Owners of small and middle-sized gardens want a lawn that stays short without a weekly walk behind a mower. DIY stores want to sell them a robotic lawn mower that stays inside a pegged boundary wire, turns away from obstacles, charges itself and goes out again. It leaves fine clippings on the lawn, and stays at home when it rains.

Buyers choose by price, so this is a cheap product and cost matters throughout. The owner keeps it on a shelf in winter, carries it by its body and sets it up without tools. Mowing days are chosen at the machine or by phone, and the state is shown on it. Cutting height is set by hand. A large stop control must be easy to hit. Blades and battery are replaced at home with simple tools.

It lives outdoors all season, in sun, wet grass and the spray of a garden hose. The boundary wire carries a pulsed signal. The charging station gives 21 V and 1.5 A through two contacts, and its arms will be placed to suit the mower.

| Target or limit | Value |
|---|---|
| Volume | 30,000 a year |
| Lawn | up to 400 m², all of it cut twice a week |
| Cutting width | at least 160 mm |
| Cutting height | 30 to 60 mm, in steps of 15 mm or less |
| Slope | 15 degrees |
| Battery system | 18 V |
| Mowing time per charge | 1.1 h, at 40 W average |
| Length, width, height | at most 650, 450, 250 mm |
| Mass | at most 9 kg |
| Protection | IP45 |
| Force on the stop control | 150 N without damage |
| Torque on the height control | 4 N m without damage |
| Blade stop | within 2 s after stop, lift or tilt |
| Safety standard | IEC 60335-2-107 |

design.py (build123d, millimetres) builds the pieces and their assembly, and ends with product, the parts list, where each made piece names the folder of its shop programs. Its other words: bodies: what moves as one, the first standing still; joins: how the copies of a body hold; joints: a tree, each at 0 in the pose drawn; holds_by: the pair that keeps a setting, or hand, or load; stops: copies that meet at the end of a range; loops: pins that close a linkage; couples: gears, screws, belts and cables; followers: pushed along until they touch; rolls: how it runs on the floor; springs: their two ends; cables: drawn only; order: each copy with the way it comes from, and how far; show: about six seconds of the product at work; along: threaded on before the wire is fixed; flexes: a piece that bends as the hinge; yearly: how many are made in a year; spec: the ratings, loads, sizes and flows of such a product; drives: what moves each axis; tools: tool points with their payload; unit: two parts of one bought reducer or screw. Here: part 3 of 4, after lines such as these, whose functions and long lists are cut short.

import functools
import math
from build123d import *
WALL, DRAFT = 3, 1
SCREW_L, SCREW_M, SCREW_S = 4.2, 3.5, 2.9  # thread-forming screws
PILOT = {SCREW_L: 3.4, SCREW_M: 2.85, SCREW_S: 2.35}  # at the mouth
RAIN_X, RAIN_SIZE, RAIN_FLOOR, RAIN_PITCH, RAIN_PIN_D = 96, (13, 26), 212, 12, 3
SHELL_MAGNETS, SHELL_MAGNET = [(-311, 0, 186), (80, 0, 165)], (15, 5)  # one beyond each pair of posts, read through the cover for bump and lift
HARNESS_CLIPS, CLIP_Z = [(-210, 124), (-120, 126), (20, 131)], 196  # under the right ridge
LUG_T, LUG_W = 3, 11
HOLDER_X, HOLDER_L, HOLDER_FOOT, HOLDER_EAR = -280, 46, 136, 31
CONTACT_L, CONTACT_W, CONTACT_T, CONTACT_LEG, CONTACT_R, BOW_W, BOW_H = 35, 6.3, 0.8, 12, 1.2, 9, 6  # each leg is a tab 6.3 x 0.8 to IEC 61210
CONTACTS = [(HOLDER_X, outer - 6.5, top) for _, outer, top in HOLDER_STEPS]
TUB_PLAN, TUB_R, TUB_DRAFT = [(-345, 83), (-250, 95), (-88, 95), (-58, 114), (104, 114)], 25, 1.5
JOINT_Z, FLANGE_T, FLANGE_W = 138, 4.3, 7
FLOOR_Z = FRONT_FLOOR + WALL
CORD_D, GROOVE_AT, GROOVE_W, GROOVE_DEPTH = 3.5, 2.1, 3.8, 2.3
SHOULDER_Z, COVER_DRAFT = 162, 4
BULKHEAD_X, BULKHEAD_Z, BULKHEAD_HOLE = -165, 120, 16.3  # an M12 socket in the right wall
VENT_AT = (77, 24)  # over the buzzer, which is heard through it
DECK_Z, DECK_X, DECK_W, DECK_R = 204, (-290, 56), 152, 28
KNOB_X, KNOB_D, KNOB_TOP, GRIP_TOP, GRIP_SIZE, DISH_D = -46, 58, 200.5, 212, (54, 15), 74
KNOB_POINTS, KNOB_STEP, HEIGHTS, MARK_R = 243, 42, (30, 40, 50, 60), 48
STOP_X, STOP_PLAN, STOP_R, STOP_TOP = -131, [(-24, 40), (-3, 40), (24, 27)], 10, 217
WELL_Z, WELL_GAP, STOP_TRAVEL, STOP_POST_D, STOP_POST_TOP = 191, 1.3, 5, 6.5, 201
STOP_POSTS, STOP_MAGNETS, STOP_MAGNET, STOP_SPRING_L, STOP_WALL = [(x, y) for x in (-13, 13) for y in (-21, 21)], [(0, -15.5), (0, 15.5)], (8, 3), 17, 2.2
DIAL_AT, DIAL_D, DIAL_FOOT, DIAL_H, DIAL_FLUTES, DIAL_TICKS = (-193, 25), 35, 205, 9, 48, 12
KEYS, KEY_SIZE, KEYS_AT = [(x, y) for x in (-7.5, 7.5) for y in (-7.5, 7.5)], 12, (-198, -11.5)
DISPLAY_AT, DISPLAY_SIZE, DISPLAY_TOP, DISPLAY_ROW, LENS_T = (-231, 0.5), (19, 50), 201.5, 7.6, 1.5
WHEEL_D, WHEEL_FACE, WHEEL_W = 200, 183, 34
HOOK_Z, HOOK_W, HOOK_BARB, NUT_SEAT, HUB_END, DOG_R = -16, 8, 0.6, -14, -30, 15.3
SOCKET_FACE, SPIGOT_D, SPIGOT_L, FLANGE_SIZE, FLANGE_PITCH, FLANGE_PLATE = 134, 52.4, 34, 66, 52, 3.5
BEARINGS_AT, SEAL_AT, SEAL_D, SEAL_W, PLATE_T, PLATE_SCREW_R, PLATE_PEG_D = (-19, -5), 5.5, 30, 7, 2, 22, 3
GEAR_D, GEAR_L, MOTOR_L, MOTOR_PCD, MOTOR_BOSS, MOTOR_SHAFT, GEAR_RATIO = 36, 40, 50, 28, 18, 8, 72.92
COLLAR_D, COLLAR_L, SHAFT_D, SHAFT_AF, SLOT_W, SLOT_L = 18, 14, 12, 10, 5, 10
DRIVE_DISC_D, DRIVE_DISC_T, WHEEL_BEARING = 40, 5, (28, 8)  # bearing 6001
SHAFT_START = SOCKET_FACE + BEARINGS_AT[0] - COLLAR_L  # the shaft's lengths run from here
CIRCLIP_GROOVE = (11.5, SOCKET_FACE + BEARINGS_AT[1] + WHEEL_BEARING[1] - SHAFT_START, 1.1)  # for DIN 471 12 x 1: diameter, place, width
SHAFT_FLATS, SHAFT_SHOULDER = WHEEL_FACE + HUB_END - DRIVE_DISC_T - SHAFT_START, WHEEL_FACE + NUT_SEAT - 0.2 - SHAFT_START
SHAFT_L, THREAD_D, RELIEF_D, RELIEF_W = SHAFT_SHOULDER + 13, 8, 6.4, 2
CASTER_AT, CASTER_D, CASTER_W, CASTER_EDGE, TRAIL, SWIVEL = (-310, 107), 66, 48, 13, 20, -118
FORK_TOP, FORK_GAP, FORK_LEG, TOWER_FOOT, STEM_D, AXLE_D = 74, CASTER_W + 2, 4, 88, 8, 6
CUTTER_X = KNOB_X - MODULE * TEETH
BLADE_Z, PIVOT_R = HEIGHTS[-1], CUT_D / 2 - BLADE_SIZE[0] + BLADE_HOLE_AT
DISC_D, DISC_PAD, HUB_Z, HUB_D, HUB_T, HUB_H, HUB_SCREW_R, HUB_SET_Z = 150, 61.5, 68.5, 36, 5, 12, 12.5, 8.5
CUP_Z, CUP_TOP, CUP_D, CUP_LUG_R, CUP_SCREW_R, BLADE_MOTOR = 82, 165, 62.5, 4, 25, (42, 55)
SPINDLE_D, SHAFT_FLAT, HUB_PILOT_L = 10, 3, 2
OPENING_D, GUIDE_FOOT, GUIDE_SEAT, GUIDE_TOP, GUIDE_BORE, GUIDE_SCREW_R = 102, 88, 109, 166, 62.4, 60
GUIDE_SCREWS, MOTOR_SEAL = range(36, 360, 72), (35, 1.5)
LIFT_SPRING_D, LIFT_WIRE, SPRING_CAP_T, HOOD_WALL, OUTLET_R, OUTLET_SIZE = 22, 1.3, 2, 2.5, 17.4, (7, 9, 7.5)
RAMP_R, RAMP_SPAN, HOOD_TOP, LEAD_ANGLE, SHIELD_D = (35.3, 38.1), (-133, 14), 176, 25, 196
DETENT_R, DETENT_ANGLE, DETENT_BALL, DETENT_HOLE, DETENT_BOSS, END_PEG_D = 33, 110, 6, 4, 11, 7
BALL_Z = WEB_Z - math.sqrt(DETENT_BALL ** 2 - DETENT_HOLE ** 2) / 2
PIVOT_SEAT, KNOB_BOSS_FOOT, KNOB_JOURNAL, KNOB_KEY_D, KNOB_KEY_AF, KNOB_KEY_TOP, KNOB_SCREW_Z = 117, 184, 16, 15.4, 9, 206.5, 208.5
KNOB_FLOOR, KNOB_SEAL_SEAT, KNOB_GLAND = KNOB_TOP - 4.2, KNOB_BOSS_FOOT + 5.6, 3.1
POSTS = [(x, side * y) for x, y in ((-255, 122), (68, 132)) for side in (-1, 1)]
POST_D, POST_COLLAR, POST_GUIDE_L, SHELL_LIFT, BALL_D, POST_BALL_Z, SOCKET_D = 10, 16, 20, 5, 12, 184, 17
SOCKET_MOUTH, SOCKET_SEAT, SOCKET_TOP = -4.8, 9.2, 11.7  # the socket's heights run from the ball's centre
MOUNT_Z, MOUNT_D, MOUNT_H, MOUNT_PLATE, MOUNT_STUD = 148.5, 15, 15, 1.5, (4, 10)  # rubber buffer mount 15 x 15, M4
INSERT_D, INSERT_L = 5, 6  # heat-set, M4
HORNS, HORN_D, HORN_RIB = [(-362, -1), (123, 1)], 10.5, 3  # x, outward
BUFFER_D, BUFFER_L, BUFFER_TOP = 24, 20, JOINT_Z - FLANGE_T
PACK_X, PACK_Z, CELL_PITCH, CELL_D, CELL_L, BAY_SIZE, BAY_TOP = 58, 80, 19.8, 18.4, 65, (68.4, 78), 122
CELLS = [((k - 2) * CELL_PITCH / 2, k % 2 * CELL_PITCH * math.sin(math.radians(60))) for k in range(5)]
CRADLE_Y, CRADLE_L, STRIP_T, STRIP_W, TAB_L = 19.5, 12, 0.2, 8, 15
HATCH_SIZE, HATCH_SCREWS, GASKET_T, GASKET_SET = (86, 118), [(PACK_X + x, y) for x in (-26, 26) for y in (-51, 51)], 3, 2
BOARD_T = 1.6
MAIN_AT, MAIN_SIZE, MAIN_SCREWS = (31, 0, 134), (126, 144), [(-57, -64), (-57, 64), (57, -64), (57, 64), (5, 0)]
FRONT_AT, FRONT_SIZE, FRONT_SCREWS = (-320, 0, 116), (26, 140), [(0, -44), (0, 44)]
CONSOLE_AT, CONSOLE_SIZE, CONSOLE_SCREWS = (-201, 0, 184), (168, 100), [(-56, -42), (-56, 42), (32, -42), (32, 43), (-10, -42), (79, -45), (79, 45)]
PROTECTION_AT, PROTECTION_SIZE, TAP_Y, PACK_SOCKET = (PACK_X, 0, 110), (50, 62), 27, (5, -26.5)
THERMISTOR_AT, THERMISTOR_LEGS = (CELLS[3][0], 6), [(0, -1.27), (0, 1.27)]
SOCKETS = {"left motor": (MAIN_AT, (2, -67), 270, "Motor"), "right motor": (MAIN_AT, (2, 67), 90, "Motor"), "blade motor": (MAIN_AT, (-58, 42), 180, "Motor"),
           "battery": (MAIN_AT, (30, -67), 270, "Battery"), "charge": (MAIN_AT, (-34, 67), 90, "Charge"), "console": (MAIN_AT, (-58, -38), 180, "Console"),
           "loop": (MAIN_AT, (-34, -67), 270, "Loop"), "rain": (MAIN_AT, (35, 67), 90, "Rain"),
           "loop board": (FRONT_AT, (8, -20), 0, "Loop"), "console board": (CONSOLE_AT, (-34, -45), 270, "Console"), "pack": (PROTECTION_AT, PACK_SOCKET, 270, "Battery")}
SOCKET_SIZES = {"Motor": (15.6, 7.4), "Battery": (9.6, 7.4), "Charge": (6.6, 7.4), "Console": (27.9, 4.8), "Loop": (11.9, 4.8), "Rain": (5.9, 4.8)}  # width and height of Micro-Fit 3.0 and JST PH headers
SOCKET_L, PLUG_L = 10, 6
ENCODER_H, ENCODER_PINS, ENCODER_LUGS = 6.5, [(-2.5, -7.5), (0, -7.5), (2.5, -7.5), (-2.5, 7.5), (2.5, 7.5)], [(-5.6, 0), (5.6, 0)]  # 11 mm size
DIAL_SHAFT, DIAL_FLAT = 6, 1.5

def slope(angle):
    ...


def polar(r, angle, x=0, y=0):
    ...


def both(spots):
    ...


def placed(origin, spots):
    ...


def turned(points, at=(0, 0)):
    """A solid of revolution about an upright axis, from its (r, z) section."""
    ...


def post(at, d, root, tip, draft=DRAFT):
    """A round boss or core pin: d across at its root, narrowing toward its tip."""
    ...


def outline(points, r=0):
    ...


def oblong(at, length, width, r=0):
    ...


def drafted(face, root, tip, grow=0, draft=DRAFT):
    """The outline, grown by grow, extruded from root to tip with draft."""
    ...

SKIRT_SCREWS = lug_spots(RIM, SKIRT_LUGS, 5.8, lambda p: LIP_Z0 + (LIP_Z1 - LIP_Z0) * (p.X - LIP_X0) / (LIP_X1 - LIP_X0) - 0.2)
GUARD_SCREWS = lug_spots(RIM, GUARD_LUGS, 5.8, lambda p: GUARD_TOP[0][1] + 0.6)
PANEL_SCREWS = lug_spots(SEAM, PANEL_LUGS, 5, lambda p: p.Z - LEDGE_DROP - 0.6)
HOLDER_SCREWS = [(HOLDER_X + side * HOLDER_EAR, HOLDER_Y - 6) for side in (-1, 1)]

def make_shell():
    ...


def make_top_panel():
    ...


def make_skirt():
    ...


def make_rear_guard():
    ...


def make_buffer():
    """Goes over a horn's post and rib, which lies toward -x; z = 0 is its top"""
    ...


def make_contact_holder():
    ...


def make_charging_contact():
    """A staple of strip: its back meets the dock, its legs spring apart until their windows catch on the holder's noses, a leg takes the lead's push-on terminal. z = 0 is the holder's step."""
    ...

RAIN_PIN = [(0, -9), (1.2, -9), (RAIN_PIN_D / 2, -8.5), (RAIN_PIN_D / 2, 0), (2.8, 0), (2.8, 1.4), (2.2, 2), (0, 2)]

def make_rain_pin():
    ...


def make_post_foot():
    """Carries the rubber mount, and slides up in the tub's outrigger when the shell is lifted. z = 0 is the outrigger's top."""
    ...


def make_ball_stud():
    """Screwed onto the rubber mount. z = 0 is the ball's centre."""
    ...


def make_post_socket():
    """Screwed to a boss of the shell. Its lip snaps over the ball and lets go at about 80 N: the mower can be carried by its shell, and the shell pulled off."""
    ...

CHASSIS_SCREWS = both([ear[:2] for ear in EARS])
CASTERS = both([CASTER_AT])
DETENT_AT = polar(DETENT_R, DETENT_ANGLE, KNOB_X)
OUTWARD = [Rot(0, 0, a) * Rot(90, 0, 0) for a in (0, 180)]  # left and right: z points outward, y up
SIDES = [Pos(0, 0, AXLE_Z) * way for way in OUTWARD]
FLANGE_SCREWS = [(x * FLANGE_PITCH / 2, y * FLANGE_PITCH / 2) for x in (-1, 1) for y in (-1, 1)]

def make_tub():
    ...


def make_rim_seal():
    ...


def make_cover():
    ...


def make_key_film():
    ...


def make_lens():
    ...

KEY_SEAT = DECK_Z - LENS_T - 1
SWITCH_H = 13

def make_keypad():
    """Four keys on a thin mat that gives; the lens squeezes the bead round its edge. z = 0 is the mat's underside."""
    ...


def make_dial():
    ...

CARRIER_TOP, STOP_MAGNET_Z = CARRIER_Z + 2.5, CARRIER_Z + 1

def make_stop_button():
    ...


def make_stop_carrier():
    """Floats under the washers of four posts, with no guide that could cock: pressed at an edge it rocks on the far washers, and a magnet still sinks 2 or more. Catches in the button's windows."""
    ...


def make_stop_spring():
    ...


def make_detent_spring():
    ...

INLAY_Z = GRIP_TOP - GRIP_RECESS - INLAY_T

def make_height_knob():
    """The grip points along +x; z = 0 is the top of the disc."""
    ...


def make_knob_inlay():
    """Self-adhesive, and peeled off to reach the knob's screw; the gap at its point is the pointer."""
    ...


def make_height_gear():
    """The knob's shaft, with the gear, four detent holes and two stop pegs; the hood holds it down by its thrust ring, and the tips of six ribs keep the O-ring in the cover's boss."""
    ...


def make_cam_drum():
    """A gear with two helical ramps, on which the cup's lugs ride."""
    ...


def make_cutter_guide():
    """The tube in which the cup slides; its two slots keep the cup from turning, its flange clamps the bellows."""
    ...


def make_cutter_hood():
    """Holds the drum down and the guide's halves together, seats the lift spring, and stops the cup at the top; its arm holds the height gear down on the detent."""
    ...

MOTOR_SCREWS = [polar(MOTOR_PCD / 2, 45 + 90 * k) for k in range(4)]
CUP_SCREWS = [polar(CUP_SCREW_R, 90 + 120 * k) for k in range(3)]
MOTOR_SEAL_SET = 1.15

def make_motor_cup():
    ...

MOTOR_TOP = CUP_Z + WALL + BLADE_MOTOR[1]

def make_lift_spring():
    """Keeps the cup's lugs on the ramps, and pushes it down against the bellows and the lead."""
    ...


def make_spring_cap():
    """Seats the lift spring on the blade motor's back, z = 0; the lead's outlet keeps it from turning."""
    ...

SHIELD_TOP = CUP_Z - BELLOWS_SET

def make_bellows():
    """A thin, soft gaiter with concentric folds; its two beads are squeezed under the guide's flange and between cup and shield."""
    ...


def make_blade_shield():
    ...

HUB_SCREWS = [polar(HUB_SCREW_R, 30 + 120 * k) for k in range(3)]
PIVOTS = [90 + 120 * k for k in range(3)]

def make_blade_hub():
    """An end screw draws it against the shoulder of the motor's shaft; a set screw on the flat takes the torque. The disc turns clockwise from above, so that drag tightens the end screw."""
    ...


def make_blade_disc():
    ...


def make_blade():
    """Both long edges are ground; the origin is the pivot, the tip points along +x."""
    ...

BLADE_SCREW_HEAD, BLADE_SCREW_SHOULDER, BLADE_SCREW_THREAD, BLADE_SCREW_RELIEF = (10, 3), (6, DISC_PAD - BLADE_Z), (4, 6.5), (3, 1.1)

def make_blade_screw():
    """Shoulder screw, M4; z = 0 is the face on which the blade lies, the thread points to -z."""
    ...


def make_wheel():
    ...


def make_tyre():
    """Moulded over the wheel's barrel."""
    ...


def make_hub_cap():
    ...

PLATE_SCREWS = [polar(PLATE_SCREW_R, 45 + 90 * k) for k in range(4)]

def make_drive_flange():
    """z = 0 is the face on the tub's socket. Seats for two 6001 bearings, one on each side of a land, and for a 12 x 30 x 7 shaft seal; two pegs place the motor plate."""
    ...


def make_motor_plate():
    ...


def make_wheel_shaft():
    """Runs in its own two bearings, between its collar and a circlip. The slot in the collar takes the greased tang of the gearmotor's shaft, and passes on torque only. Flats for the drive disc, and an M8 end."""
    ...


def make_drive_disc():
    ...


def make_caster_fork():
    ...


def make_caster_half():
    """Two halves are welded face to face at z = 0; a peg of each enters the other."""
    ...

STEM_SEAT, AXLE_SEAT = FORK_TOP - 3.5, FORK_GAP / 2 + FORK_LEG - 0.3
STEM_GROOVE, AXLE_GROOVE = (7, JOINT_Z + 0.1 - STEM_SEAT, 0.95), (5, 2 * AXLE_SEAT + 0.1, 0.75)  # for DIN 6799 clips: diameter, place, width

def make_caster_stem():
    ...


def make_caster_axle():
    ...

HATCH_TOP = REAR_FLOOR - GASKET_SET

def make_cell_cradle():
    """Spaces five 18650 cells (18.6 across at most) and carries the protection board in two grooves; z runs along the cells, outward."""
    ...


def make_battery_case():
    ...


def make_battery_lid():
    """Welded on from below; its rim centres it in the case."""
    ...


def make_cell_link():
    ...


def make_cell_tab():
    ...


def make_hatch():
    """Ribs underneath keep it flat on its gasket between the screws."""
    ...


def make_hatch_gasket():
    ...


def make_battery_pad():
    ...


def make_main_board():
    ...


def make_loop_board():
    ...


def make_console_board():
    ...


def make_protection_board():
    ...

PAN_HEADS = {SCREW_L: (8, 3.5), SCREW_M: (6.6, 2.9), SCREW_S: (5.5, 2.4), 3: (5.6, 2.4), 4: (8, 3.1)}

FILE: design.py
def make_screw(d, length):
    """A pan head screw with a cross recess; thread-forming sizes have a point."""
    (head, high), point = PAN_HEADS[d], (0.1 * d, 0.8 * d) if d in PILOT else (0.38 * d, 0.12 * d)
    with BuildPart() as screw:
        add(turned([(0, -length), (point[0], -length), (d / 2, point[1] - length), (d / 2, 0), (head / 2, 0), (head / 2, 0.55 * high), (0.44 * head, 0.82 * high), (0.32 * head, high), (0, high)]))
        with BuildSketch(Plane.XY.offset(high)):
            Rectangle(d, d / 4)
            Rectangle(d / 4, d)
        extrude(amount=-0.55 * high, mode=Mode.SUBTRACT)
    return screw.part


SET_SCREW_L = 6


def make_set_screw(d):
    with BuildPart() as screw:
        add(turned([(0, -SET_SCREW_L), (0.38 * d, -SET_SCREW_L), (d / 2, 0.12 * d - SET_SCREW_L), (d / 2, 0), (0, 0)]))
        with BuildSketch():
            RegularPolygon(d / 4, 6, major_radius=False)
        extrude(amount=-2.3, mode=Mode.SUBTRACT)
    return screw.part


def make_ring(bore, outside, high, foot=0):
    """Washers, inserts, bearing rings and, with no bore, magnets."""
    with BuildPart() as ring:
        with BuildSketch(Plane.XY.offset(foot)):
            Circle(outside / 2)
            if bore:
                Circle(bore / 2, mode=Mode.SUBTRACT)
        extrude(amount=high)
    return ring.part


def make_wheel_nut():
    with BuildPart() as nut:
        with BuildSketch():
            RegularPolygon(6.5, 6, major_radius=False)
        extrude(amount=6.8)
        add(turned([(0, 0), (6.5, 0), (7.5, 0.8), (7.5, 6), (6.5, 6.8), (0, 6.8)]), mode=Mode.INTERSECT)
        add(turned([(0, 6.8), (6.1, 6.8), (6.1, 8.3), (5.2, 9.2), (0, 9.2)]))
        Cylinder(THREAD_D / 2, 20, mode=Mode.SUBTRACT)
    return nut.part


def make_clip(groove, outside, thick):
    """An E-clip, open toward +x."""
    with BuildPart() as clip:
        with BuildSketch():
            Circle(outside / 2)
            Circle(groove / 2, mode=Mode.SUBTRACT)
            with Locations((outside / 2, 0)):
                Rectangle(outside, 0.85 * groove, mode=Mode.SUBTRACT)
        extrude(amount=thick)
    return clip.part


def make_o_ring(bore, cord):
    with BuildPart() as ring:
        Torus((bore + cord) / 2, cord / 2)
    return ring.part


def make_detent_ball():
    with BuildPart() as ball:
        Sphere(DETENT_BALL / 2)
    return ball.part


def make_shaft_seal():
    """12 x 30 x 7 with a dust lip; the air side lies on z = 0."""
    r = SEAL_D / 2
    with BuildPart() as seal:
        add(turned([(r - 0.35, 0), (r, 0.7), (r, 6.3), (r - 0.35, SEAL_W), (r - 1.4, SEAL_W), (r - 1.6, 6.6), (r - 1.6, 2), (8.1, 2), (7.8, 2.9), (8.8, 4.2), (8.8, 5), (8.5, 6.2), (8.1, 6.6), (7.6, 6.6), (6, 5), (7.4, 2), (7.5, 1.3),
                    (6, 0.7), (6, 0.3), (7.5, 0)]))
    return seal.part


def make_circlip():
    """DIN 471 12 x 1, sprung into its groove."""
    r, lug, gap = CIRCLIP_GROOVE[0] / 2, 3.3, 3.3
    with BuildPart() as clip:
        with BuildSketch():
            with Locations((0, 0.35)):
                Circle(r + 1.45)
            Rectangle(gap + 2 * lug, r + lug, align=(Align.CENTER, Align.MAX))
            Circle(r + lug, mode=Mode.INTERSECT)
            Circle(r, mode=Mode.SUBTRACT)
            Rectangle(gap, 2 * r, align=(Align.CENTER, Align.MAX), mode=Mode.SUBTRACT)
            with Locations((-gap, -r - 0.8), (gap, -r - 0.8)):
                Circle(0.85, mode=Mode.SUBTRACT)
        extrude(amount=1)
    return clip.part


def make_mount_plate():
    """An end plate of the rubber mount, with its stud toward -z."""
    d, length = MOUNT_STUD
    with BuildPart() as plate:
        add(turned([(0, -length), (d / 2 - 0.5, -length), (d / 2, 0.5 - length), (d / 2, 0), (MOUNT_D / 2 - 0.3, 0), (MOUNT_D / 2 - 0.3, MOUNT_PLATE), (0, MOUNT_PLATE)]))
    return plate.part


def make_mount_rubber():
    """Bends over when the shell is bumped, about 0.8 N a millimetre at the ball."""
    return make_ring(0, MOUNT_D, MOUNT_H - 2 * MOUNT_PLATE, MOUNT_PLATE)


# M12 connector, A-coded; z = 0 is the inside of the wall
BULKHEAD_THREAD, BULKHEAD_FACE, BULKHEAD_TAIL, BULKHEAD_CUP, BULKHEAD_NUT, MATE_D, MATE_Z, HARNESS_PLUG_END = 16, 10, 9, 4, (19, 3), 12, 1.5, 56.5
BULKHEAD_POLES = [polar(2.75, 45 + 90 * k) for k in range(4)]


def make_bulkhead_socket():
    """A ring under its flange seals it to the wall; without its contacts and key"""
    r, face, tail = BULKHEAD_THREAD / 2, BULKHEAD_FACE, -BULKHEAD_TAIL
    with BuildPart() as socket:
        add(turned([(0, tail), (r, tail), (r, -3), (10, -3), (10, 0), (r, 0), (r, face - 0.4), (r - 0.4, face), (MATE_D / 2, face), (MATE_D / 2, 1), (4.2, 1), (4.2, face - 0.5), (0, face - 0.5)]))
        add([post(at, 1.4, tail, tail - BULKHEAD_CUP, 0) for at in BULKHEAD_POLES])
    return socket.part


def make_bulkhead_nut():
    across_flats, high = BULKHEAD_NUT
    with BuildPart() as nut:
        with BuildSketch(Plane.XY.offset(WALL)):
            RegularPolygon(across_flats / 2, 6, major_radius=False)
            Circle(BULKHEAD_THREAD / 2, mode=Mode.SUBTRACT)
        extrude(amount=high)
    return nut.part


def make_harness_plug():
    """Body, gland and threaded ring as one, without its pins"""
    face, end = BULKHEAD_FACE, HARNESS_PLUG_END
    with BuildPart() as plug:
        add(turned([(0, face + 0.5), (4.35, face + 0.5), (4.35, MATE_Z), (MATE_D / 2 - 0.4, MATE_Z), (MATE_D / 2, MATE_Z + 0.4), (MATE_D / 2, face), (10, face), (10, face + 5.5), (9.5, face + 5.6), (9.5, end - 10), (8.7, end - 10), (8.7, end), (0, end)]))
    return plug.part


CLIP_BORE, CLIP_T, CLIP_W, CLIP_REACH = 4, 1.2, 10, 10


def make_harness_clip():
    """A P-clip, drawn shut; z = 0 is its seat, and the leads run along x beside the screw."""
    r = CLIP_BORE / 2 + CLIP_T
    with BuildPart() as clip:
        with BuildSketch(Plane.YZ):
            Polygon((-CLIP_W / 2, 0), (CLIP_REACH, 0), (CLIP_REACH, 2 * CLIP_T), (-CLIP_W / 2, 2 * CLIP_T), align=None)
            with Locations((CLIP_REACH, r)):
                Circle(r)
                Circle(CLIP_BORE / 2, mode=Mode.SUBTRACT)
        extrude(amount=CLIP_W / 2, both=True)
        add(post((0, 0), 4.4, 0, 2 * CLIP_T, 0), mode=Mode.SUBTRACT)
    return clip.part


def make_thermistor():
    """A leaded bead in the blob of heat-conducting glue that holds it to a cell; z = 0 is the cell's axis."""
    r = CELL_D / 2
    with BuildPart() as bead:
        add([drafted(oblong((0, 0), 4, 7, 1.5), r - 1, r + 2.2, draft=0)] + [post(at, 0.5, r + 2, PROTECTION_AT[2] + BOARD_T + 1 - PACK_Z - CELLS[3][1], 0) for at in THERMISTOR_LEGS])
        Cylinder(r, 10, rotation=(90, 0, 0), mode=Mode.SUBTRACT)
    return bead.part


CELL_BUTTON = 1.2


def make_cell():
    r = CELL_D / 2
    with BuildPart() as cell:
        add(turned([(0, 0), (r - 0.4, 0), (r, 0.5), (r, CELL_L - CELL_BUTTON - 0.5), (r - 0.4, CELL_L - CELL_BUTTON), (3.3, CELL_L - CELL_BUTTON), (3.3, CELL_L), (0, CELL_L)]))
    return cell.part


# The motors' mounting faces lie on z = 0, their shafts point to +z
GEARMOTOR_FACE = SOCKET_FACE - SPIGOT_L - PLATE_T
GEAR_SHAFT_L, ROTOR_D, MOTOR_THREAD_L, LEAD_BOSS_AT = SHAFT_START + SLOT_L - 0.5 - GEARMOTOR_FACE, 18, 7, -GEAR_L - 12
BLADE_MOTOR_FACE = CUP_Z + WALL
BLADE_SHOULDER, BLADE_SHAFT_L, END_THREAD_L = BLADE_MOTOR_FACE - HUB_Z - HUB_H, BLADE_MOTOR_FACE - HUB_Z + HUB_PILOT_L - 0.5, 8


def make_gearmotor_case():
    r, back, bore = GEAR_D / 2, -GEAR_L - MOTOR_L, MOTOR_SHAFT / 2 + 0.05
    with BuildPart() as case:
        add(turned([(bore, PLATE_T), (MOTOR_BOSS / 2 - 0.4, PLATE_T), (MOTOR_BOSS / 2, PLATE_T - 0.4), (MOTOR_BOSS / 2, 0), (r, 0), (r, -GEAR_L), (r - 1, -GEAR_L), (r - 1, -GEAR_L - 2), (r, -GEAR_L - 2), (r, back + 1), (r - 1, back), (0, back),
                    (0, back + 3), (2.05, back + 3), (2.05, back + 10), (ROTOR_D / 2 + 0.4, back + 10), (ROTOR_D / 2 + 0.4, -GEAR_L - 6), (2.05, -GEAR_L - 6), (2.05, -GEAR_L + 2), (r - 3, -GEAR_L + 2), (r - 3, -10), (bore, -10)]))
        add(drafted(oblong((0, r + 2), 8, 9, 1), LEAD_BOSS_AT, LEAD_BOSS_AT - 10, draft=0))  # the lead's outlet
        add([post(at, 3, 0, -MOTOR_THREAD_L, 0) for at in MOTOR_SCREWS], mode=Mode.SUBTRACT)
    return case.part

def make_gearmotor_rotor():
    back = -GEAR_L - MOTOR_L
    with BuildPart() as rotor:
        add(turned([(0, back + 3.2), (2, back + 3.2), (2, back + 10.2), (ROTOR_D / 2, back + 10.2), (ROTOR_D / 2, -GEAR_L - 6.2), (2, -GEAR_L - 6.2), (2, -GEAR_L + 2.2), (3.5, -GEAR_L + 2.2), (3.5, -GEAR_L + 8), (0, -GEAR_L + 8)]))
    return rotor.part


def make_gearmotor_output():
    """Two flats make a tang of its end."""
    r, end, flat, root = MOTOR_SHAFT / 2, GEAR_SHAFT_L, SLOT_W / 2 - 0.025, PLATE_T + 0.5
    with BuildPart() as output:
        add(turned([(0, end), (r - 0.5, end), (r, end - 0.5), (r, -10.2), (GEAR_D / 2 - 3.5, -10.2), (GEAR_D / 2 - 3.5, -GEAR_L + 8.5), (0, -GEAR_L + 8.5)]))
        with BuildSketch(Plane.YZ):
            add([outline([(side * y, z) for y, z in ((flat, root), (r + 1, root), (r + 1, end), (flat - 0.5, end), (flat, end - 1))]) for side in (-1, 1)])
        extrude(amount=MOTOR_SHAFT, both=True, mode=Mode.SUBTRACT)
    return output.part


def make_blade_motor_case():
    r, back, bore = BLADE_MOTOR[0] / 2, -BLADE_MOTOR[1], SPINDLE_D / 2 + 0.05
    with BuildPart() as case:
        add(turned([(bore, 2), (MOTOR_BOSS / 2 - 0.4, 2), (MOTOR_BOSS / 2, 1.6), (MOTOR_BOSS / 2, 0), (r, 0), (r, back + 1), (r - 1, back), (0, back), (0, back + 2), (bore, back + 2), (bore, back + 9), (11.4, back + 9), (11.4, -9), (bore, -9)]))
        add(Rot(0, 0, 180 - LEAD_ANGLE) * drafted(oblong((OUTLET_R - 0.2, 0), OUTLET_SIZE[0] - 0.4, OUTLET_SIZE[1], 2), back + 1, back - OUTLET_SIZE[2], draft=0))  # the lead's outlet
        add([post(at, 3, 0, -MOTOR_THREAD_L, 0) for at in MOTOR_SCREWS], mode=Mode.SUBTRACT)
    return case.part


def make_blade_motor_rotor():
    """Its shaft steps down to a flatted end, which is tapped M4."""
    r, back, end = SPINDLE_D / 2, -BLADE_MOTOR[1], BLADE_SHAFT_L
    with BuildPart() as rotor:
        add(turned([(0, end), (MOTOR_SHAFT / 2 - 0.5, end), (MOTOR_SHAFT / 2, end - 0.5), (MOTOR_SHAFT / 2, BLADE_SHOULDER), (r, BLADE_SHOULDER), (r, -9.2), (11, -9.2), (11, back + 9.2), (r, back + 9.2), (r, back + 2.2), (0, back + 2.2)]))
        add([drafted(oblong((0, SHAFT_FLAT + 2), MOTOR_SHAFT, 4), BLADE_SHOULDER + 0.5, end, draft=0), post((0, 0), 4, end, end - END_THREAD_L, 0)], mode=Mode.SUBTRACT)
    return rotor.part


def make_encoder_body():
    """z = 0 is the seat of its M7 bush."""
    with BuildPart() as body:
        add([drafted(oblong((0, 0), 11.2, 12, 0.8), 0, -ENCODER_H, draft=0), drafted(oblong((0, 0), 12, 9), 0, -1, draft=0), post((0, 0), 7, 0, 7, 0)])
        add([drafted(oblong(at, 0.8, 2.1), 0, -ENCODER_H - 3, draft=0) for at in ENCODER_LUGS])
        add([shape for x, y in ENCODER_PINS for shape in (drafted(oblong((x, y - math.copysign(1.3, y)), 0.8, 3), 1.3 - ENCODER_H, 1.7 - ENCODER_H, draft=0), drafted(oblong((x, y), 0.8, 0.4), 1.7 - ENCODER_H, -ENCODER_H - 3.5, draft=0))])
        add(post((0, 0), 5.1, -3, 7, 0), mode=Mode.SUBTRACT)
    return body.part


def make_encoder_shaft():
    r = DIAL_SHAFT / 2
    with BuildPart() as shaft:
        add(turned([(0, -2.4), (2.5, -2.4), (2.5, 7.55), (r, 7.55), (r, 19.5), (r - 0.5, 20), (0, 20)]))
        add(drafted(oblong((0, DIAL_FLAT + r), 2 * DIAL_SHAFT, DIAL_SHAFT), 12, 20, draft=0), mode=Mode.SUBTRACT)
    return shaft.part


def make_key_switch():
    with BuildPart() as switch:
        add([drafted(oblong((0, 0), 6, 6, 0.3), 0, 3.6, draft=0), post((0, 0), 3.5, 3.6, SWITCH_H)])
    return switch.part


DISPLAY_H, DIGIT_PITCH, DIGIT_SIZE, DIGIT_X, ICON_X, ICON_PITCH = DISPLAY_TOP - CONSOLE_AT[2] - BOARD_T, 11.6, (10, 6.4), 3.2, -6, 9


def make_display_digits():
    """The light guides of four digits, a colon and five status lamps; z = 0 is the display's face."""
    high, wide = DIGIT_SIZE
    digits = [(DIGIT_X, (k - 1.5) * DIGIT_PITCH) for k in range(4)]
    with BuildPart() as digits_part:
        add(drafted(oblong((0, 0), DISPLAY_SIZE[0] - 1.4, DISPLAY_SIZE[1] - 2), -2, -1, draft=0))
        with BuildSketch():
            with Locations(digits):
                with GridLocations(high / 2, 0, 3, 1):
                    Rectangle(1.5, wide - 1.8)
                with GridLocations(high / 2, wide, 2, 2):
                    Rectangle(high / 2 - 0.8, 1.5)
            with Locations((DIGIT_X - 2, 0), (DIGIT_X + 2, 0)):
                Rectangle(1.2, 1.2)
            with Locations((ICON_X, 0)):
                with GridLocations(0, ICON_PITCH, 1, 5):
                    Rectangle(3.2, 4.4)
        extrude(amount=-1)
    return digits_part.part


def make_display():
    with BuildPart() as display:
        add([drafted(oblong((0, 0), *DISPLAY_SIZE, 1), 0, -8, draft=0)] + [drafted(oblong((side * DISPLAY_ROW, 0), 2.5, 18), -8, -DISPLAY_H, draft=0) for side in (-1, 1)])
        add(make_display_digits(), mode=Mode.SUBTRACT)
    return display.part


def plug_nose(kind):
    """The keyed part that enters the socket; the mouth faces +x, z = 0 is the board."""
    width, high = SOCKET_SIZES[kind]
    y, top = width / 2 - 0.7, high - 0.7
    return Solid.extrude(Face(Wire.make_polygon([(SOCKET_L / 2, *p) for p in ((-y, 0.7), (y, 0.7), (y, top - 1), (y - 1, top), (-y, top))])), (-6, 0, 0))


def make_socket(kind):
    """The header's body, without its pins and latch"""
    with BuildPart() as socket:
        add(drafted(oblong((0, 0), SOCKET_L, SOCKET_SIZES[kind][0]), 0, SOCKET_SIZES[kind][1], draft=0))
        add(plug_nose(kind), mode=Mode.SUBTRACT)
    return socket.part


def make_plug(kind):
    with BuildPart() as plug:
        add([drafted(oblong(((SOCKET_L + PLUG_L) / 2, 0), PLUG_L, SOCKET_SIZES[kind][0], 0.5), 0.2, SOCKET_SIZES[kind][1], draft=0), plug_nose(kind)])
    return plug.part


TERMINAL_GRIP, TERMINAL_BARREL = 6, 6


def make_contact_terminal():
    """A push-on receptacle for a tab 0.8 thick; z = 0 is the tab's end."""
    with BuildPart() as terminal:
        add([drafted(oblong((0, 0), 2, CONTACT_W + 1, 0.8), -1, TERMINAL_GRIP, draft=0), post((0, 0), 3, -1, -TERMINAL_BARREL, 0)])
        add(drafted(oblong((0, 0), CONTACT_T - 0.04, CONTACT_W + 0.1), 0, TERMINAL_GRIP, draft=0), mode=Mode.SUBTRACT)
    return terminal.part


def make_pin_terminal():
    """A slit bullet receptacle; z = 0 is the pin's end."""
    with BuildPart() as terminal:
        add(turned([(0, -TERMINAL_BARREL), (1.5, -TERMINAL_BARREL), (1.5, -2), (2.1, -1), (2.1, 5), (RAIN_PIN_D / 2 - 0.04, 5), (RAIN_PIN_D / 2 - 0.04, 0), (0, 0)]))
        add(drafted(oblong((0, 0), 6, 0.5), 0, 5, draft=0), mode=Mode.SUBTRACT)
    return terminal.part


# ======================================================================== places
FLIP = Rot(180, 0, 0)
PIVOT_PLACES = [Pos(CUTTER_X, 0) * Rot(0, 0, a) * Pos(PIVOT_R, 0) for a in PIVOTS]
CASTER_PLACES = [Pos(*at) * Rot(0, 0, SWIVEL) for at in CASTERS]
CASTER_AXLES = [place * Pos(TRAIL, 0, CASTER_D / 2) * OUTWARD[0] for place in CASTER_PLACES]
CELL_PLACES = [Pos(PACK_X + x, 0, PACK_Z + z) * OUTWARD[1 - k % 2] * Pos(0, 0, -CELL_L / 2) for k, (x, z) in enumerate(CELLS)]
LINKS = [(PACK_X + (a[0] + b[0]) / 2, (-1) ** k, PACK_Z + (a[1] + b[1]) / 2) for k, (a, b) in enumerate(zip(CELLS, CELLS[1:]))]  # x, side, z
TABS = [(PACK_X + CELLS[k][0], side, PACK_Z + 3.5) for k, side in ((0, -1), (-1, 1))]
CONTACT_TABS = [(x - (CONTACT_L - CONTACT_T) / 2, y, top - CONTACT_LEG) for x, y, top in CONTACTS]
RAIN_PINS = both([(RAIN_X, RAIN_PITCH / 2)])
CONSOLE_TOP = CONSOLE_AT[2] + BOARD_T
BULKHEAD = Pos(BULKHEAD_X, TUB_PLAN[1][1] - WALL - (JOINT_Z - BULKHEAD_Z) * slope(TUB_DRAFT), BULKHEAD_Z) * Rot(-90 - TUB_DRAFT, 0, 0)
HORN_SPOTS, BUFFER_FOOT, WASHER_T = [(x, 0) for x, _ in HORNS], BUFFER_TOP - BUFFER_L, 1.2


def at_height(spots, z, turn=Location()):
    return [Pos(x, y, z) * turn for x, y in spots]


def on_axle(z, spots=((0, 0),), turn=Location()):
    """Places in the left, then in the right wheel drive."""
    return [side * place for side in SIDES for place in at_height(spots, z, turn)]


def on_cell_end(x, side, z, angle):
    return Pos(x, side * CELL_L / 2, z) * OUTWARD[side > 0] * Rot(0, 0, angle)


def socket_place(name):
    (x, y, z), (dx, dy), angle, _ = SOCKETS[name]
    return Pos(x + dx, y + dy, z + BOARD_T) * Rot(0, 0, angle)


def socket_places(kind):
    return [socket_place(name) for name in SOCKETS if SOCKETS[name][3] == kind]


if __name__ == "__main__":
    screw_l, screw_m, screw_s, motor_screw = make_screw(SCREW_L, 16), make_screw(SCREW_M, 13), make_screw(SCREW_S, 9.5), make_screw(3, 8)
    sockets, plugs = ({kind: make(kind) for kind in SOCKET_SIZES} for make in (make_socket, make_plug))
    insert, wide_washer = make_ring(4, INSERT_D, INSERT_L, -INSERT_L), make_ring(4.3, 16, WASHER_T)
    copies = lambda piece, places: [place * piece for place in places]
    assembly = Compound(children=[
        Location() * make_tub(),  # Tub-1
        Pos(0, 0, JOINT_Z - GROOVE_DEPTH / 2) * make_rim_seal(),  # Rim seal-1
        Location() * make_cover(),  # Cover-1
        *copies(screw_l, at_height(CHASSIS_SCREWS, JOINT_Z + WALL)),  # Cover screw
        BULKHEAD * make_bulkhead_socket(),  # Bulkhead socket-1
        BULKHEAD * make_bulkhead_nut(),  # Bulkhead nut-1
        BULKHEAD * make_harness_plug(),  # Harness plug-1
        *copies(make_buffer(), [Pos(x, 0, BUFFER_TOP) * Rot(0, 0, 90 - 90 * out) for x, out in HORNS]),  # Buffer
        *copies(wide_washer, at_height(HORN_SPOTS, BUFFER_FOOT, FLIP)),  # Buffer washer
        *copies(screw_l, at_height(HORN_SPOTS, BUFFER_FOOT - WASHER_T, FLIP)),  # Buffer screw
        Pos(*VENT_AT, SHOULDER_Z) * make_ring(0, 13, 0.4),  # Vent-1

        Location() * make_shell(),  # Shell-1
        Location() * make_top_panel(),  # Top panel-1
        *[Pos(*at, z - LUG_T) * FLIP * screw_s for _, at, z in PANEL_SCREWS],  # Panel screw
        Location() * make_skirt(),  # Skirt-1
        *[Pos(*at, z - LUG_T) * FLIP * screw_m for _, at, z in SKIRT_SCREWS],  # Skirt screw
        Location() * make_rear_guard(),  # Rear guard-1
        *[Pos(*at, z - LUG_T) * FLIP * screw_m for _, at, z in GUARD_SCREWS],  # Guard screw
        Location() * make_contact_holder(),  # Contact holder-1
        *copies(screw_m, at_height(HOLDER_SCREWS, HOLDER_FOOT, FLIP)),  # Holder screw
        *copies(make_charging_contact(), [Pos(*at) for at in CONTACTS]),  # Charging contact
        *copies(make_contact_terminal(), [Pos(*at) for at in CONTACT_TABS]),  # Contact terminal
        *copies(make_rain_pin(), at_height(RAIN_PINS, RAIN_FLOOR)),  # Rain pin
        *copies(make_pin_terminal(), at_height(RAIN_PINS, RAIN_FLOOR + RAIN_PIN[0][1])),  # Pin terminal
        *copies(make_harness_clip(), at_height(HARNESS_CLIPS, CLIP_Z, FLIP)),  # Harness clip
        *copies(screw_m, at_height(HARNESS_CLIPS, CLIP_Z - 2 * CLIP_T, FLIP)),  # Clip screw
        *copies(make_ring(0, *SHELL_MAGNET), [Pos(*at) for at in SHELL_MAGNETS]),  # Shell magnet
        *copies(make_post_foot(), at_height(POSTS, JOINT_Z)),  # Post foot
        *copies(wide_washer, at_height(POSTS, JOINT_Z - POST_GUIDE_L - SHELL_LIFT, FLIP)),  # Post washer
        *copies(screw_l, at_height(POSTS, JOINT_Z - POST_GUIDE_L - SHELL_LIFT - WASHER_T, FLIP)),  # Post screw
        *copies(insert, at_height(POSTS, MOUNT_Z)),  # Foot insert
        *copies(make_mount_plate(), at_height(POSTS, MOUNT_Z)),  # Mount lower plate
        *copies(make_mount_rubber(), at_height(POSTS, MOUNT_Z)),  # Mount rubber
        *copies(make_mount_plate(), at_height(POSTS, MOUNT_Z + MOUNT_H, FLIP)),  # Mount upper plate
        *copies(insert, at_height(POSTS, MOUNT_Z + MOUNT_H, FLIP)),  # Stud insert
        *copies(make_ball_stud(), at_height(POSTS, POST_BALL_Z)),  # Ball stud
        *copies(make_post_socket(), at_height(POSTS, POST_BALL_Z)),  # Post socket
        *copies(screw_m, at_height(POSTS, POST_BALL_Z + SOCKET_SEAT, FLIP)),  # Socket screw

        Pos(0, 0, DECK_Z) * make_key_film(),  # Key film-1
        Pos(0, 0, DECK_Z - LENS_T) * make_lens(),  # Lens-1
        Pos(*KEYS_AT, KEY_SEAT) * make_keypad(),  # Keypad-1
        Pos(*CONSOLE_AT) * make_console_board(),  # Console board-1
        *copies(screw_s, at_height(placed(CONSOLE_AT, CONSOLE_SCREWS), CONSOLE_AT[2], FLIP)),  # Console screw
        *copies(make_key_switch(), at_height(placed(KEYS_AT, KEYS), CONSOLE_TOP)),  # Key switch
        Pos(*DISPLAY_AT, DISPLAY_TOP) * make_display(),  # Display-1
        Pos(*DISPLAY_AT, DISPLAY_TOP) * make_display_digits(),  # Display digits-1
        Pos(*DIAL_AT, CONSOLE_TOP + ENCODER_H) * make_encoder_body(),  # Encoder body-1
        Pos(*DIAL_AT, CONSOLE_TOP + ENCODER_H) * make_encoder_shaft(),  # Encoder shaft-1
        Pos(*DIAL_AT, DECK_Z - WALL - 0.4) * make_o_ring(6, 1.5),  # Dial seal-1
        Pos(*DIAL_AT, DIAL_FOOT) * make_dial(),  # Dial-1
        Pos(STOP_X, 0) * make_stop_button(),  # Stop button-1
        Pos(STOP_X, 0) * make_stop_carrier(),  # Stop carrier-1
        *copies(make_ring(0, *STOP_MAGNET), at_height(placed((STOP_X, 0), STOP_MAGNETS), STOP_MAGNET_Z)),  # Stop magnet
        Pos(STOP_X, 0, WELL_Z) * make_stop_spring(),  # Stop spring-1
        *copies(make_ring(3.7, 11, 0.8), at_height(placed((STOP_X, 0), STOP_POSTS), STOP_POST_TOP)),  # Stop washer
        *copies(screw_s, at_height(placed((STOP_X, 0), STOP_POSTS), STOP_POST_TOP + 0.8)),  # Stop screw

        Pos(KNOB_X, 0, KNOB_TOP) * Rot(0, 0, KNOB_POINTS) * make_height_knob(),  # Height knob-1
        Pos(KNOB_X, 0, KNOB_SCREW_Z) * screw_s,  # Knob screw-1
        Pos(KNOB_X, 0, INLAY_Z) * Rot(0, 0, KNOB_POINTS) * make_knob_inlay(),  # Knob inlay-1
        Pos(KNOB_X, 0) * make_height_gear(),  # Height gear-1
        Pos(KNOB_X, 0, KNOB_SEAL_SEAT - KNOB_GLAND / 2) * make_o_ring(KNOB_JOURNAL, 2),  # Knob seal-1
        Pos(*DETENT_AT, FLOOR_Z) * make_detent_spring(),  # Detent spring-1
        Pos(*DETENT_AT, BALL_Z) * make_detent_ball(),  # Detent ball-1
        Pos(CUTTER_X, 0) * make_cam_drum(),  # Cam drum-1
        Pos(CUTTER_X, 0) * make_cutter_guide(),  # Cutter guide-1
        Pos(CUTTER_X, 0) * make_cutter_hood(),  # Cutter hood-1
        *copies(screw_l, at_height([polar(GUIDE_SCREW_R, a, CUTTER_X) for a in GUIDE_SCREWS], GUIDE_SEAT + HOOD_WALL)),  # Hood screw
        Pos(CUTTER_X, 0) * make_bellows(),  # Bellows-1
        Pos(CUTTER_X, 0) * make_motor_cup(),  # Motor cup-1
        Pos(CUTTER_X, 0, BLADE_MOTOR_FACE - MOTOR_SEAL_SET / 2) * make_o_ring(*MOTOR_SEAL),  # Motor seal-1
        Pos(CUTTER_X, 0, MOTOR_TOP) * Rot(0, 0, LEAD_ANGLE) * make_spring_cap(),  # Spring cap-1
        Pos(CUTTER_X, 0, MOTOR_TOP + SPRING_CAP_T) * make_lift_spring(),  # Lift spring-1
        Pos(CUTTER_X, 0, BLADE_MOTOR_FACE) * Rot(0, 180, 0) * make_blade_motor_case(),  # Blade motor-1
        Pos(CUTTER_X, 0, BLADE_MOTOR_FACE) * Rot(0, 180, 0) * make_blade_motor_rotor(),  # Blade rotor-1
        *copies(motor_screw, at_height(placed((CUTTER_X, 0), MOTOR_SCREWS), CUP_Z, FLIP)),  # Blade motor screw
        Pos(CUTTER_X, 0) * make_blade_shield(),  # Blade shield-1
        *copies(screw_m, at_height(placed((CUTTER_X, 0), CUP_SCREWS), SHIELD_TOP - 2.5, FLIP)),  # Shield screw
        Pos(CUTTER_X, 0, HUB_Z) * make_blade_hub(),  # Blade hub-1
        Pos(CUTTER_X, SHAFT_FLAT + SET_SCREW_L, HUB_Z + HUB_SET_Z) * Rot(-90, 0, 0) * make_set_screw(4),  # Hub set screw-1
        Pos(CUTTER_X, 0, HUB_Z - HUB_PILOT_L) * FLIP * make_ring(4.3, 12, 1),  # Hub washer-1
        Pos(CUTTER_X, 0, HUB_Z - HUB_PILOT_L - 1) * FLIP * make_screw(4, 8),  # Hub screw-1
        Pos(CUTTER_X, 0) * make_blade_disc(),  # Blade disc-1
        *copies(make_screw(4, 8), at_height(placed((CUTTER_X, 0), HUB_SCREWS), HUB_Z - WALL, FLIP)),  # Disc screw
        *copies(insert, [place * Pos(0, 0, DISC_PAD) * FLIP for place in PIVOT_PLACES]),  # Insert
        *copies(make_blade(), [place * Pos(0, 0, BLADE_Z) for place in PIVOT_PLACES]),  # Blade
        *copies(make_blade_screw(), [place * Pos(0, 0, BLADE_Z) * FLIP for place in PIVOT_PLACES]),  # Blade screw

        *copies(make_gearmotor_case(), on_axle(GEARMOTOR_FACE)),  # Gearmotor
        *copies(make_gearmotor_rotor(), on_axle(GEARMOTOR_FACE)),  # Gearmotor rotor
        *copies(make_gearmotor_output(), on_axle(GEARMOTOR_FACE)),  # Gearmotor output
        *copies(make_motor_plate(), on_axle(GEARMOTOR_FACE)),  # Motor plate
        *copies(motor_screw, on_axle(GEARMOTOR_FACE + PLATE_T, MOTOR_SCREWS)),  # Gearmotor screw
        *copies(screw_s, on_axle(GEARMOTOR_FACE, PLATE_SCREWS, FLIP)),  # Plate screw
        *copies(make_drive_flange(), on_axle(SOCKET_FACE)),  # Drive flange
        *copies(screw_l, on_axle(SOCKET_FACE + FLANGE_PLATE, FLANGE_SCREWS)),  # Flange screw
        *copies(make_o_ring(52, 2), on_axle(SOCKET_FACE - 1.3)),  # Flange seal
        *copies(make_ring(17.1, *WHEEL_BEARING), [side * Pos(0, 0, SOCKET_FACE + z) for side in SIDES for z in BEARINGS_AT]),  # Wheel bearing outer
        *copies(make_ring(SHAFT_D, 17.1, WHEEL_BEARING[1]), [side * Pos(0, 0, SOCKET_FACE + z) for side in SIDES for z in BEARINGS_AT]),  # Wheel bearing inner
        *copies(make_shaft_seal(), on_axle(SOCKET_FACE + SEAL_AT + SEAL_W, turn=FLIP)),  # Shaft seal
        *copies(make_wheel_shaft(), on_axle(SHAFT_START)),  # Wheel shaft
        *copies(make_circlip(), on_axle(SHAFT_START + CIRCLIP_GROOVE[1] + 0.1)),  # Shaft circlip
        *copies(make_drive_disc(), on_axle(SHAFT_START + SHAFT_FLATS)),  # Drive disc
        *copies(make_wheel(), on_axle(WHEEL_FACE)),  # Wheel
        *copies(make_tyre(), on_axle(WHEEL_FACE)),  # Tyre
        *copies(make_ring(8.4, 20, 3), on_axle(WHEEL_FACE + NUT_SEAT)),  # Wheel washer
        *copies(make_wheel_nut(), on_axle(WHEEL_FACE + NUT_SEAT + 3)),  # Wheel nut
        *copies(make_hub_cap(), on_axle(WHEEL_FACE)),  # Hub cap

        *copies(make_ring(12.5, 22, 7), [Pos(*at, z) for at in CASTERS for z in (TOWER_FOOT, JOINT_Z - 7)]),  # Caster bearing outer
        *copies(make_ring(STEM_D, 12.5, 7), [Pos(*at, z) for at in CASTERS for z in (TOWER_FOOT, JOINT_Z - 7)]),  # Caster bearing inner
        *copies(make_caster_fork(), CASTER_PLACES),  # Caster fork
        *copies(make_caster_stem(), at_height(CASTERS, STEM_SEAT)),  # Caster stem
        *copies(make_clip(STEM_GROOVE[0], 14, 0.9), at_height(CASTERS, STEM_SEAT + STEM_GROOVE[1])),  # Stem clip
        *copies(make_caster_half(), [place * turn for place in CASTER_AXLES for turn in (Location(), FLIP)]),  # Caster half
        *copies(make_caster_axle(), [place * Pos(0, 0, -AXLE_SEAT) for place in CASTER_AXLES]),  # Caster axle
        *copies(make_clip(AXLE_GROOVE[0], 11, 0.7), [place * Pos(0, 0, AXLE_GROOVE[1] - AXLE_SEAT) for place in CASTER_AXLES]),  # Axle clip

        *copies(make_cell(), CELL_PLACES),  # Cell
        *copies(make_ring(8, 18, 0.25, CELL_L - CELL_BUTTON), CELL_PLACES),  # Cell ring
        *copies(make_cell_cradle(), [Pos(PACK_X, 0, PACK_Z) * way * Pos(0, 0, CRADLE_Y) for way in OUTWARD]),  # Cell cradle
        *copies(make_cell_link(), [on_cell_end(*link, 120) for link in LINKS]),  # Cell link
        *copies(make_cell_tab(), [on_cell_end(*tab, 90) for tab in TABS]),  # Cell tab
        Pos(*PROTECTION_AT) * make_protection_board(),  # Protection board-1
        Pos(PACK_X + THERMISTOR_AT[0], THERMISTOR_AT[1], PACK_Z + CELLS[3][1]) * make_thermistor(),  # Thermistor-1
        Pos(PACK_X, 0) * make_battery_case(),  # Battery case-1
        Pos(PACK_X, 0) * make_battery_lid(),  # Battery lid-1
        Pos(PACK_X, 0, HATCH_TOP) * make_battery_pad(),  # Battery pad-1
        Pos(PACK_X, 0, HATCH_TOP) * make_hatch_gasket(),  # Hatch gasket-1
        Location() * make_hatch(),  # Hatch-1
        *copies(screw_l, at_height(HATCH_SCREWS, HATCH_TOP - WALL, FLIP)),  # Hatch screw

        Pos(*MAIN_AT) * make_main_board(),  # Main board-1
        *copies(screw_s, at_height(placed(MAIN_AT, MAIN_SCREWS), MAIN_AT[2] + BOARD_T)),  # Main board screw
        Pos(*FRONT_AT) * make_loop_board(),  # Loop board-1
        *copies(screw_s, at_height(placed(FRONT_AT, FRONT_SCREWS), FRONT_AT[2] + BOARD_T)),  # Loop board screw
        *copies(sockets["Motor"], socket_places("Motor")),  # Motor socket
        *copies(plugs["Motor"], socket_places("Motor")),  # Motor plug
        *copies(sockets["Battery"], socket_places("Battery")),  # Battery socket
        *copies(plugs["Battery"], socket_places("Battery")),  # Battery plug
        *copies(sockets["Charge"], socket_places("Charge")),  # Charge socket
        *copies(plugs["Charge"], socket_places("Charge")),  # Charge plug
        *copies(sockets["Console"], socket_places("Console")),  # Console socket
        *copies(plugs["Console"], socket_places("Console")),  # Console plug
        *copies(sockets["Loop"], socket_places("Loop")),  # Loop socket
        *copies(plugs["Loop"], socket_places("Loop")),  # Loop plug
        *copies(sockets["Rain"], socket_places("Rain")),  # Rain socket
        *copies(plugs["Rain"], socket_places("Rain")),  # Rain plug
    ])

# ======================================================================== product
UP, DOWN, LEFT, RIGHT, FRONT = [0, 0, 1], [0, 0, -1], [0, -1, 0], [0, 1, 0], [-1, 0, 0]
ALONG_CASTER_AXLE = [*polar(1, SWIVEL + 90), 0]
HANDS = [(1, "left", LEFT, RIGHT), (2, "right", RIGHT, LEFT)]  # number of the copy, side, outward, inward
WHITE, GREY, DARK, BLACK, PALE, BLUE = "#f4f4f4 plastic", "#4a4a4a plastic", "#3c3c3c plastic", "black plastic", "#ececec plastic", "#2b96dc plastic"
GEARMOTOR = "brushless planetary gear motor 36 mm, 18 V 15 W, 72.92:1, with Hall sensors and a double-flat shaft"
BLADE_DRIVE = "brushless motor 42 x 55, 18 V 60 W, 2850 rpm, with Hall sensors, two sealed ball bearings and a stepped, tapped shaft"
CASTER_BEARING, AXLE_BEARING = "ball bearing 608-2RS, sealed, 8 x 22 x 7", "ball bearing 6001-2RS, sealed, 12 x 28 x 8"
ENCODER, DISPLAY = "absolute rotary encoder 11 mm, 12 detents, 4-bit Gray code, flatted shaft 6 x 20", "LED display, 4 digits and 5 status lamps, red, common anode"
MOUNT = "rubber buffer mount 15 x 15 M4, two studs 10 mm"
CONNECTORS = {"Motor": "Micro-Fit 3.0, 8 pins, 8.5 A", "Battery": "Micro-Fit 3.0, 4 pins, 8.5 A", "Charge": "Micro-Fit 3.0, 2 pins, 8.5 A", "Console": "JST PH, 13 pins, 2 A", "Loop": "JST PH, 5 pins, 2 A", "Rain": "JST PH, 2 pins, 2 A"}
MADE = {
    "Tub": ("PP-GF30", BLACK), "Cover": ("ASA", DARK), "Shell": ("ASA", WHITE), "Top panel": ("ASA", WHITE), "Skirt": ("ASA", GREY), "Rear guard": ("ASA", GREY),
    "Contact holder": ("ASA", BLACK), "Charging contact": ("brass C260", "nickel"), "Rain pin": ("stainless steel 304", "stainless steel"),
    "Post foot": ("acetal (POM)", BLACK), "Buffer": ("rubber EPDM", "black rubber"), "Ball stud": ("acetal (POM)", BLACK), "Post socket": ("TPU", "black rubber"),
    "Key film": ("PET", "#7c7c7c plastic"), "Lens": ("PC", "clear"), "Keypad": ("silicone", "#666666 plastic"), "Dial": ("ASA", "#404040 plastic"),
    "Stop button": ("ASA", "#e8323e plastic"), "Stop carrier": ("PA6", BLACK), "Stop spring": ("stainless steel 304", "stainless steel"),
    "Height knob": ("ASA", BLUE), "Knob inlay": ("PET", BLUE), "Lift spring": ("spring steel", "steel"), "Spring cap": ("PA6-GF30", BLACK),
    "Height gear": ("PA6", PALE), "Detent spring": ("stainless steel 304", "stainless steel"), "Cam drum": ("acetal (POM)", WHITE),
    "Cutter guide": ("PP-GF30", BLACK), "Cutter hood": ("PP-GF30", GREY), "Bellows": ("silicone", "black rubber"), "Motor cup": ("PBT-GF30", PALE), "Blade shield": ("PP", BLACK),
    "Blade hub": ("aluminium A380", "aluminium"), "Blade disc": ("PA6-GF30", GREY), "Blade": ("stainless steel 420", "stainless steel"), "Blade screw": ("stainless steel 304", "stainless steel"),
    "Motor plate": ("galvanised steel DX51D", "zinc steel"), "Drive flange": ("PA6-GF30", BLACK), "Wheel shaft": ("stainless steel 303", "stainless steel"), "Drive disc": ("sintered stainless steel", "stainless steel"),
    "Wheel": ("PP-GF30", PALE), "Tyre": ("TPE", GREY), "Hub cap": ("ASA", PALE),
    "Caster fork": ("PA6-GF30", DARK), "Caster half": ("PP", GREY), "Caster stem": ("stainless steel 304", "stainless steel"), "Caster axle": ("stainless steel 304", "stainless steel"),
    "Cell cradle": ("PC-ABS V0", BLACK), "Battery case": ("PC-ABS V0", BLACK), "Battery lid": ("PC-ABS V0", BLACK),
    "Battery pad": ("foam", "black foam"), "Hatch gasket": ("foam", "black foam"), "Hatch": ("ASA", BLACK),
    "Main board": ("FR4", "green plastic"), "Loop board": ("FR4", "green plastic"), "Console board": ("FR4", "green plastic"), "Protection board": ("FR4", "green plastic")}
STANDARD = {
    "TAPPING 4.2x16": ["Cover screw", "Post screw", "Buffer screw", "Hood screw", "Flange screw", "Hatch screw"], "TAPPING 3.5x13": ["Skirt screw", "Guard screw", "Holder screw", "Socket screw", "Clip screw", "Shield screw"],
    "TAPPING 2.9x9.5": ["Panel screw", "Knob screw", "Stop screw", "Console screw", "Plate screw", "Main board screw", "Loop board screw"],
    "ISO7045 M3x8": ["Blade motor screw", "Gearmotor screw"], "ISO7045 M4x8": ["Disc screw", "Hub screw"], "ISO4026 M4x6": ["Hub set screw"],  # these, the blade screws and the mounts' studs are set with threadlocker
    "INSERT M4x6": ["Insert", "Foot insert", "Stud insert"], "DIN6799 7": ["Stem clip"], "DIN6799 5": ["Axle clip"], "ISO7040 M8": ["Wheel nut"],  # the nut is tightened to 2.5 N m, until its washer meets the shaft's shoulder
    "BALL 6": ["Detent ball"],
    "ORING 6x1.5": ["Dial seal"], "ORING 16x2": ["Knob seal"], "ORING 35x1.5": ["Motor seal"], "ORING 52x2": ["Flange seal"],
    "MAGNET 15x5": ["Shell magnet"], "MAGNET 8x3": ["Stop magnet"]}  # both are bought epoxy-coated with the north pole marked, and potted in their glue


def unit(name, material, finish, grams, **more):
    return {"bought": name, "material": material, "finish": finish, "grams": grams, **more}


def thread(d, pitch, start, end, male=False):
    return {"male": male, "d": d, "pitch": pitch, "from": list(start), "to": list(end)}


MOTOR_THREADS = [thread(3, 0.5, (*at, 0), (*at, -MOTOR_THREAD_L)) for at in MOTOR_SCREWS]
PIECES = {name: {"folder": name.lower().replace(" ", "_"), "material": material, "finish": finish} for name, (material, finish) in MADE.items()}
PIECES |= {name: {"bought": size} for size, names in STANDARD.items() for name in names}
PIECES |= {f"{kind} {part}": unit(f"{what} {name}", "PA6", finish, round(SOCKET_SIZES[kind][0] * SOCKET_SIZES[kind][1] / 60, 1)) for kind, name in CONNECTORS.items()
           for part, what, finish in (("socket", "right-angle header", BLACK), ("plug", "crimp plug", WHITE))}
PIECES |= {
    "Gearmotor": unit(GEARMOTOR, "steel", "zinc steel", 330, threads=MOTOR_THREADS), "Gearmotor rotor": unit(GEARMOTOR, "steel", "steel", 65), "Gearmotor output": unit(GEARMOTOR, "steel", "steel", 110),
    "Blade motor": unit(BLADE_DRIVE, "steel", "blackened steel", 290, threads=MOTOR_THREADS),
    "Blade rotor": unit(BLADE_DRIVE, "steel", "steel", 120, threads=[thread(4, 0.7, (0, 0, BLADE_SHAFT_L), (0, 0, BLADE_SHAFT_L - END_THREAD_L))]),
    "Shaft seal": unit("rotary shaft seal 12 x 30 x 7, type AS, nbr", "rubber", "black rubber", 7), "Rim seal": unit("closed-cell EPDM sponge cord ring, 3.5 mm cord", "foam", "black foam", 6),
    "Shaft circlip": unit("shaft circlip DIN 471 12 x 1, groove 11.5 x 1.1", "spring steel", "blackened steel", 0.5),
    **{f"Mount {end} plate": unit(MOUNT, "zinc steel", "zinc steel", 2.9, threads=[thread(MOUNT_STUD[0], 0.7, (0, 0, 0), (0, 0, -MOUNT_STUD[1]), True)]) for end in ("lower", "upper")},
    "Mount rubber": unit(MOUNT, "rubber, 55 shore a", "black rubber", 2.4, flexible=True),
    "Bulkhead socket": unit("circular connector M12 A, 4 pins, panel, rear mount, 250 V, 4 A, IP67", "brass", "nickel", 20,
                            threads=[thread(BULKHEAD_THREAD, 1.5, (0, 0, 0), (0, 0, BULKHEAD_FACE), True), thread(MATE_D, 1, (0, 0, 1), (0, 0, BULKHEAD_FACE))]),
    "Bulkhead nut": unit("panel nut M16 x 1.5, 19 across flats", "brass", "nickel", 2.8, threads=[thread(BULKHEAD_THREAD, 1.5, (0, 0, WALL), (0, 0, WALL + BULKHEAD_NUT[1]))]),
    "Harness plug": unit("circular cable plug M12 A, 4 pins, straight, 250 V, 4 A, IP67", "pa66", BLACK, 23, threads=[thread(MATE_D, 1, (0, 0, MATE_Z), (0, 0, BULKHEAD_FACE), True)]),
    "Harness clip": unit("nylon P-clip 4 mm, 10 wide, M4, black", "pa6", BLACK, 0.55, flexible=True),
    "Cell ring": unit("self-adhesive fishpaper ring for an 18650 cell, 18 x 8 x 0.25", "card", "#4f7f5f plastic", 0.05), "Thermistor": unit("leaded NTC thermistor 10k", "resin", BLACK, 0.1),
    "Vent": unit("self-adhesive membrane vent, 13 mm, IP67", "PET", WHITE, 0.1),
    "Wheel bearing outer": unit(AXLE_BEARING, "steel", "steel", 15), "Wheel bearing inner": unit(AXLE_BEARING, "steel", "steel", 6),
    "Caster bearing outer": unit(CASTER_BEARING, "steel", "steel", 8.5), "Caster bearing inner": unit(CASTER_BEARING, "steel", "steel", 3.5), "Wheel washer": unit("thick washer M8, 8.4 x 20 x 3", "zinc steel", "zinc steel", 6),
    "Cell link": unit("precut nickel-plated battery strip 0.2 x 8 x 28", "steel", "nickel", 0.35), "Cell tab": unit("precut nickel-plated battery strip 0.2 x 8 x 15", "steel", "nickel", 0.2),
    **{name: unit("large or penny washer M4, 16 x 1.2", "zinc steel", "zinc steel", 1.8) for name in ("Post washer", "Buffer washer")},
    "Hub washer": unit("large or penny washer ISO7093 M4, 12 x 1", "zinc steel", "zinc steel", 0.8), "Stop washer": unit("large or penny washer ISO7093 M3.5, 11 x 0.8", "zinc steel", "zinc steel", 0.5),
    "Encoder body": unit(ENCODER, "zinc steel", "zinc steel", 4), "Encoder shaft": unit(ENCODER, "aluminium", "aluminium", 1.4), "Key switch": unit("tact switch 6 x 6 x 13, 12 V 50 mA", "PA6", BLACK, 0.4),
    "Display": unit(DISPLAY, "PC", "#303030 plastic", 8), "Display digits": unit(DISPLAY, "PC", "#f0202c plastic", 1),
    "Cell": unit("lithium-ion cell 18650 in a nickel-plated steel can, 3.6 V 3.0 Ah", "steel", "#3f8f5f plastic", 48),
    "Contact terminal": unit("push-on receptacle 6.3 x 0.8, 10 A", "brass", "brass", 0.6), "Pin terminal": unit("bullet receptacle 3 mm, 5 A", "brass", "brass", 0.4)}
PIECES["Blade screw"]["threads"] = [thread(4, 0.7, (0, 0, -BLADE_SCREW_SHOULDER[1] - BLADE_SCREW_RELIEF[1]), (0, 0, -BLADE_SCREW_SHOULDER[1] - BLADE_SCREW_THREAD[1]), True)]
for name in ("Stem clip", "Axle clip", "Shaft circlip", "Cell link", "Cell tab"):
    PIECES[name]["flexible"] = True


def several(piece, count, group=1):
    """The names of count copies; with group, of the first, second ... set of so many."""
    return [f"{piece}-{(group - 1) * count + k + 1}" for k in range(count)]


def numbered(number, *pieces):
    return [f"{piece}-{number}" for piece in pieces]


def put(copies, way, travel):
    return {"put": [copies] if isinstance(copies, str) else copies, "from": way, "travel": travel}
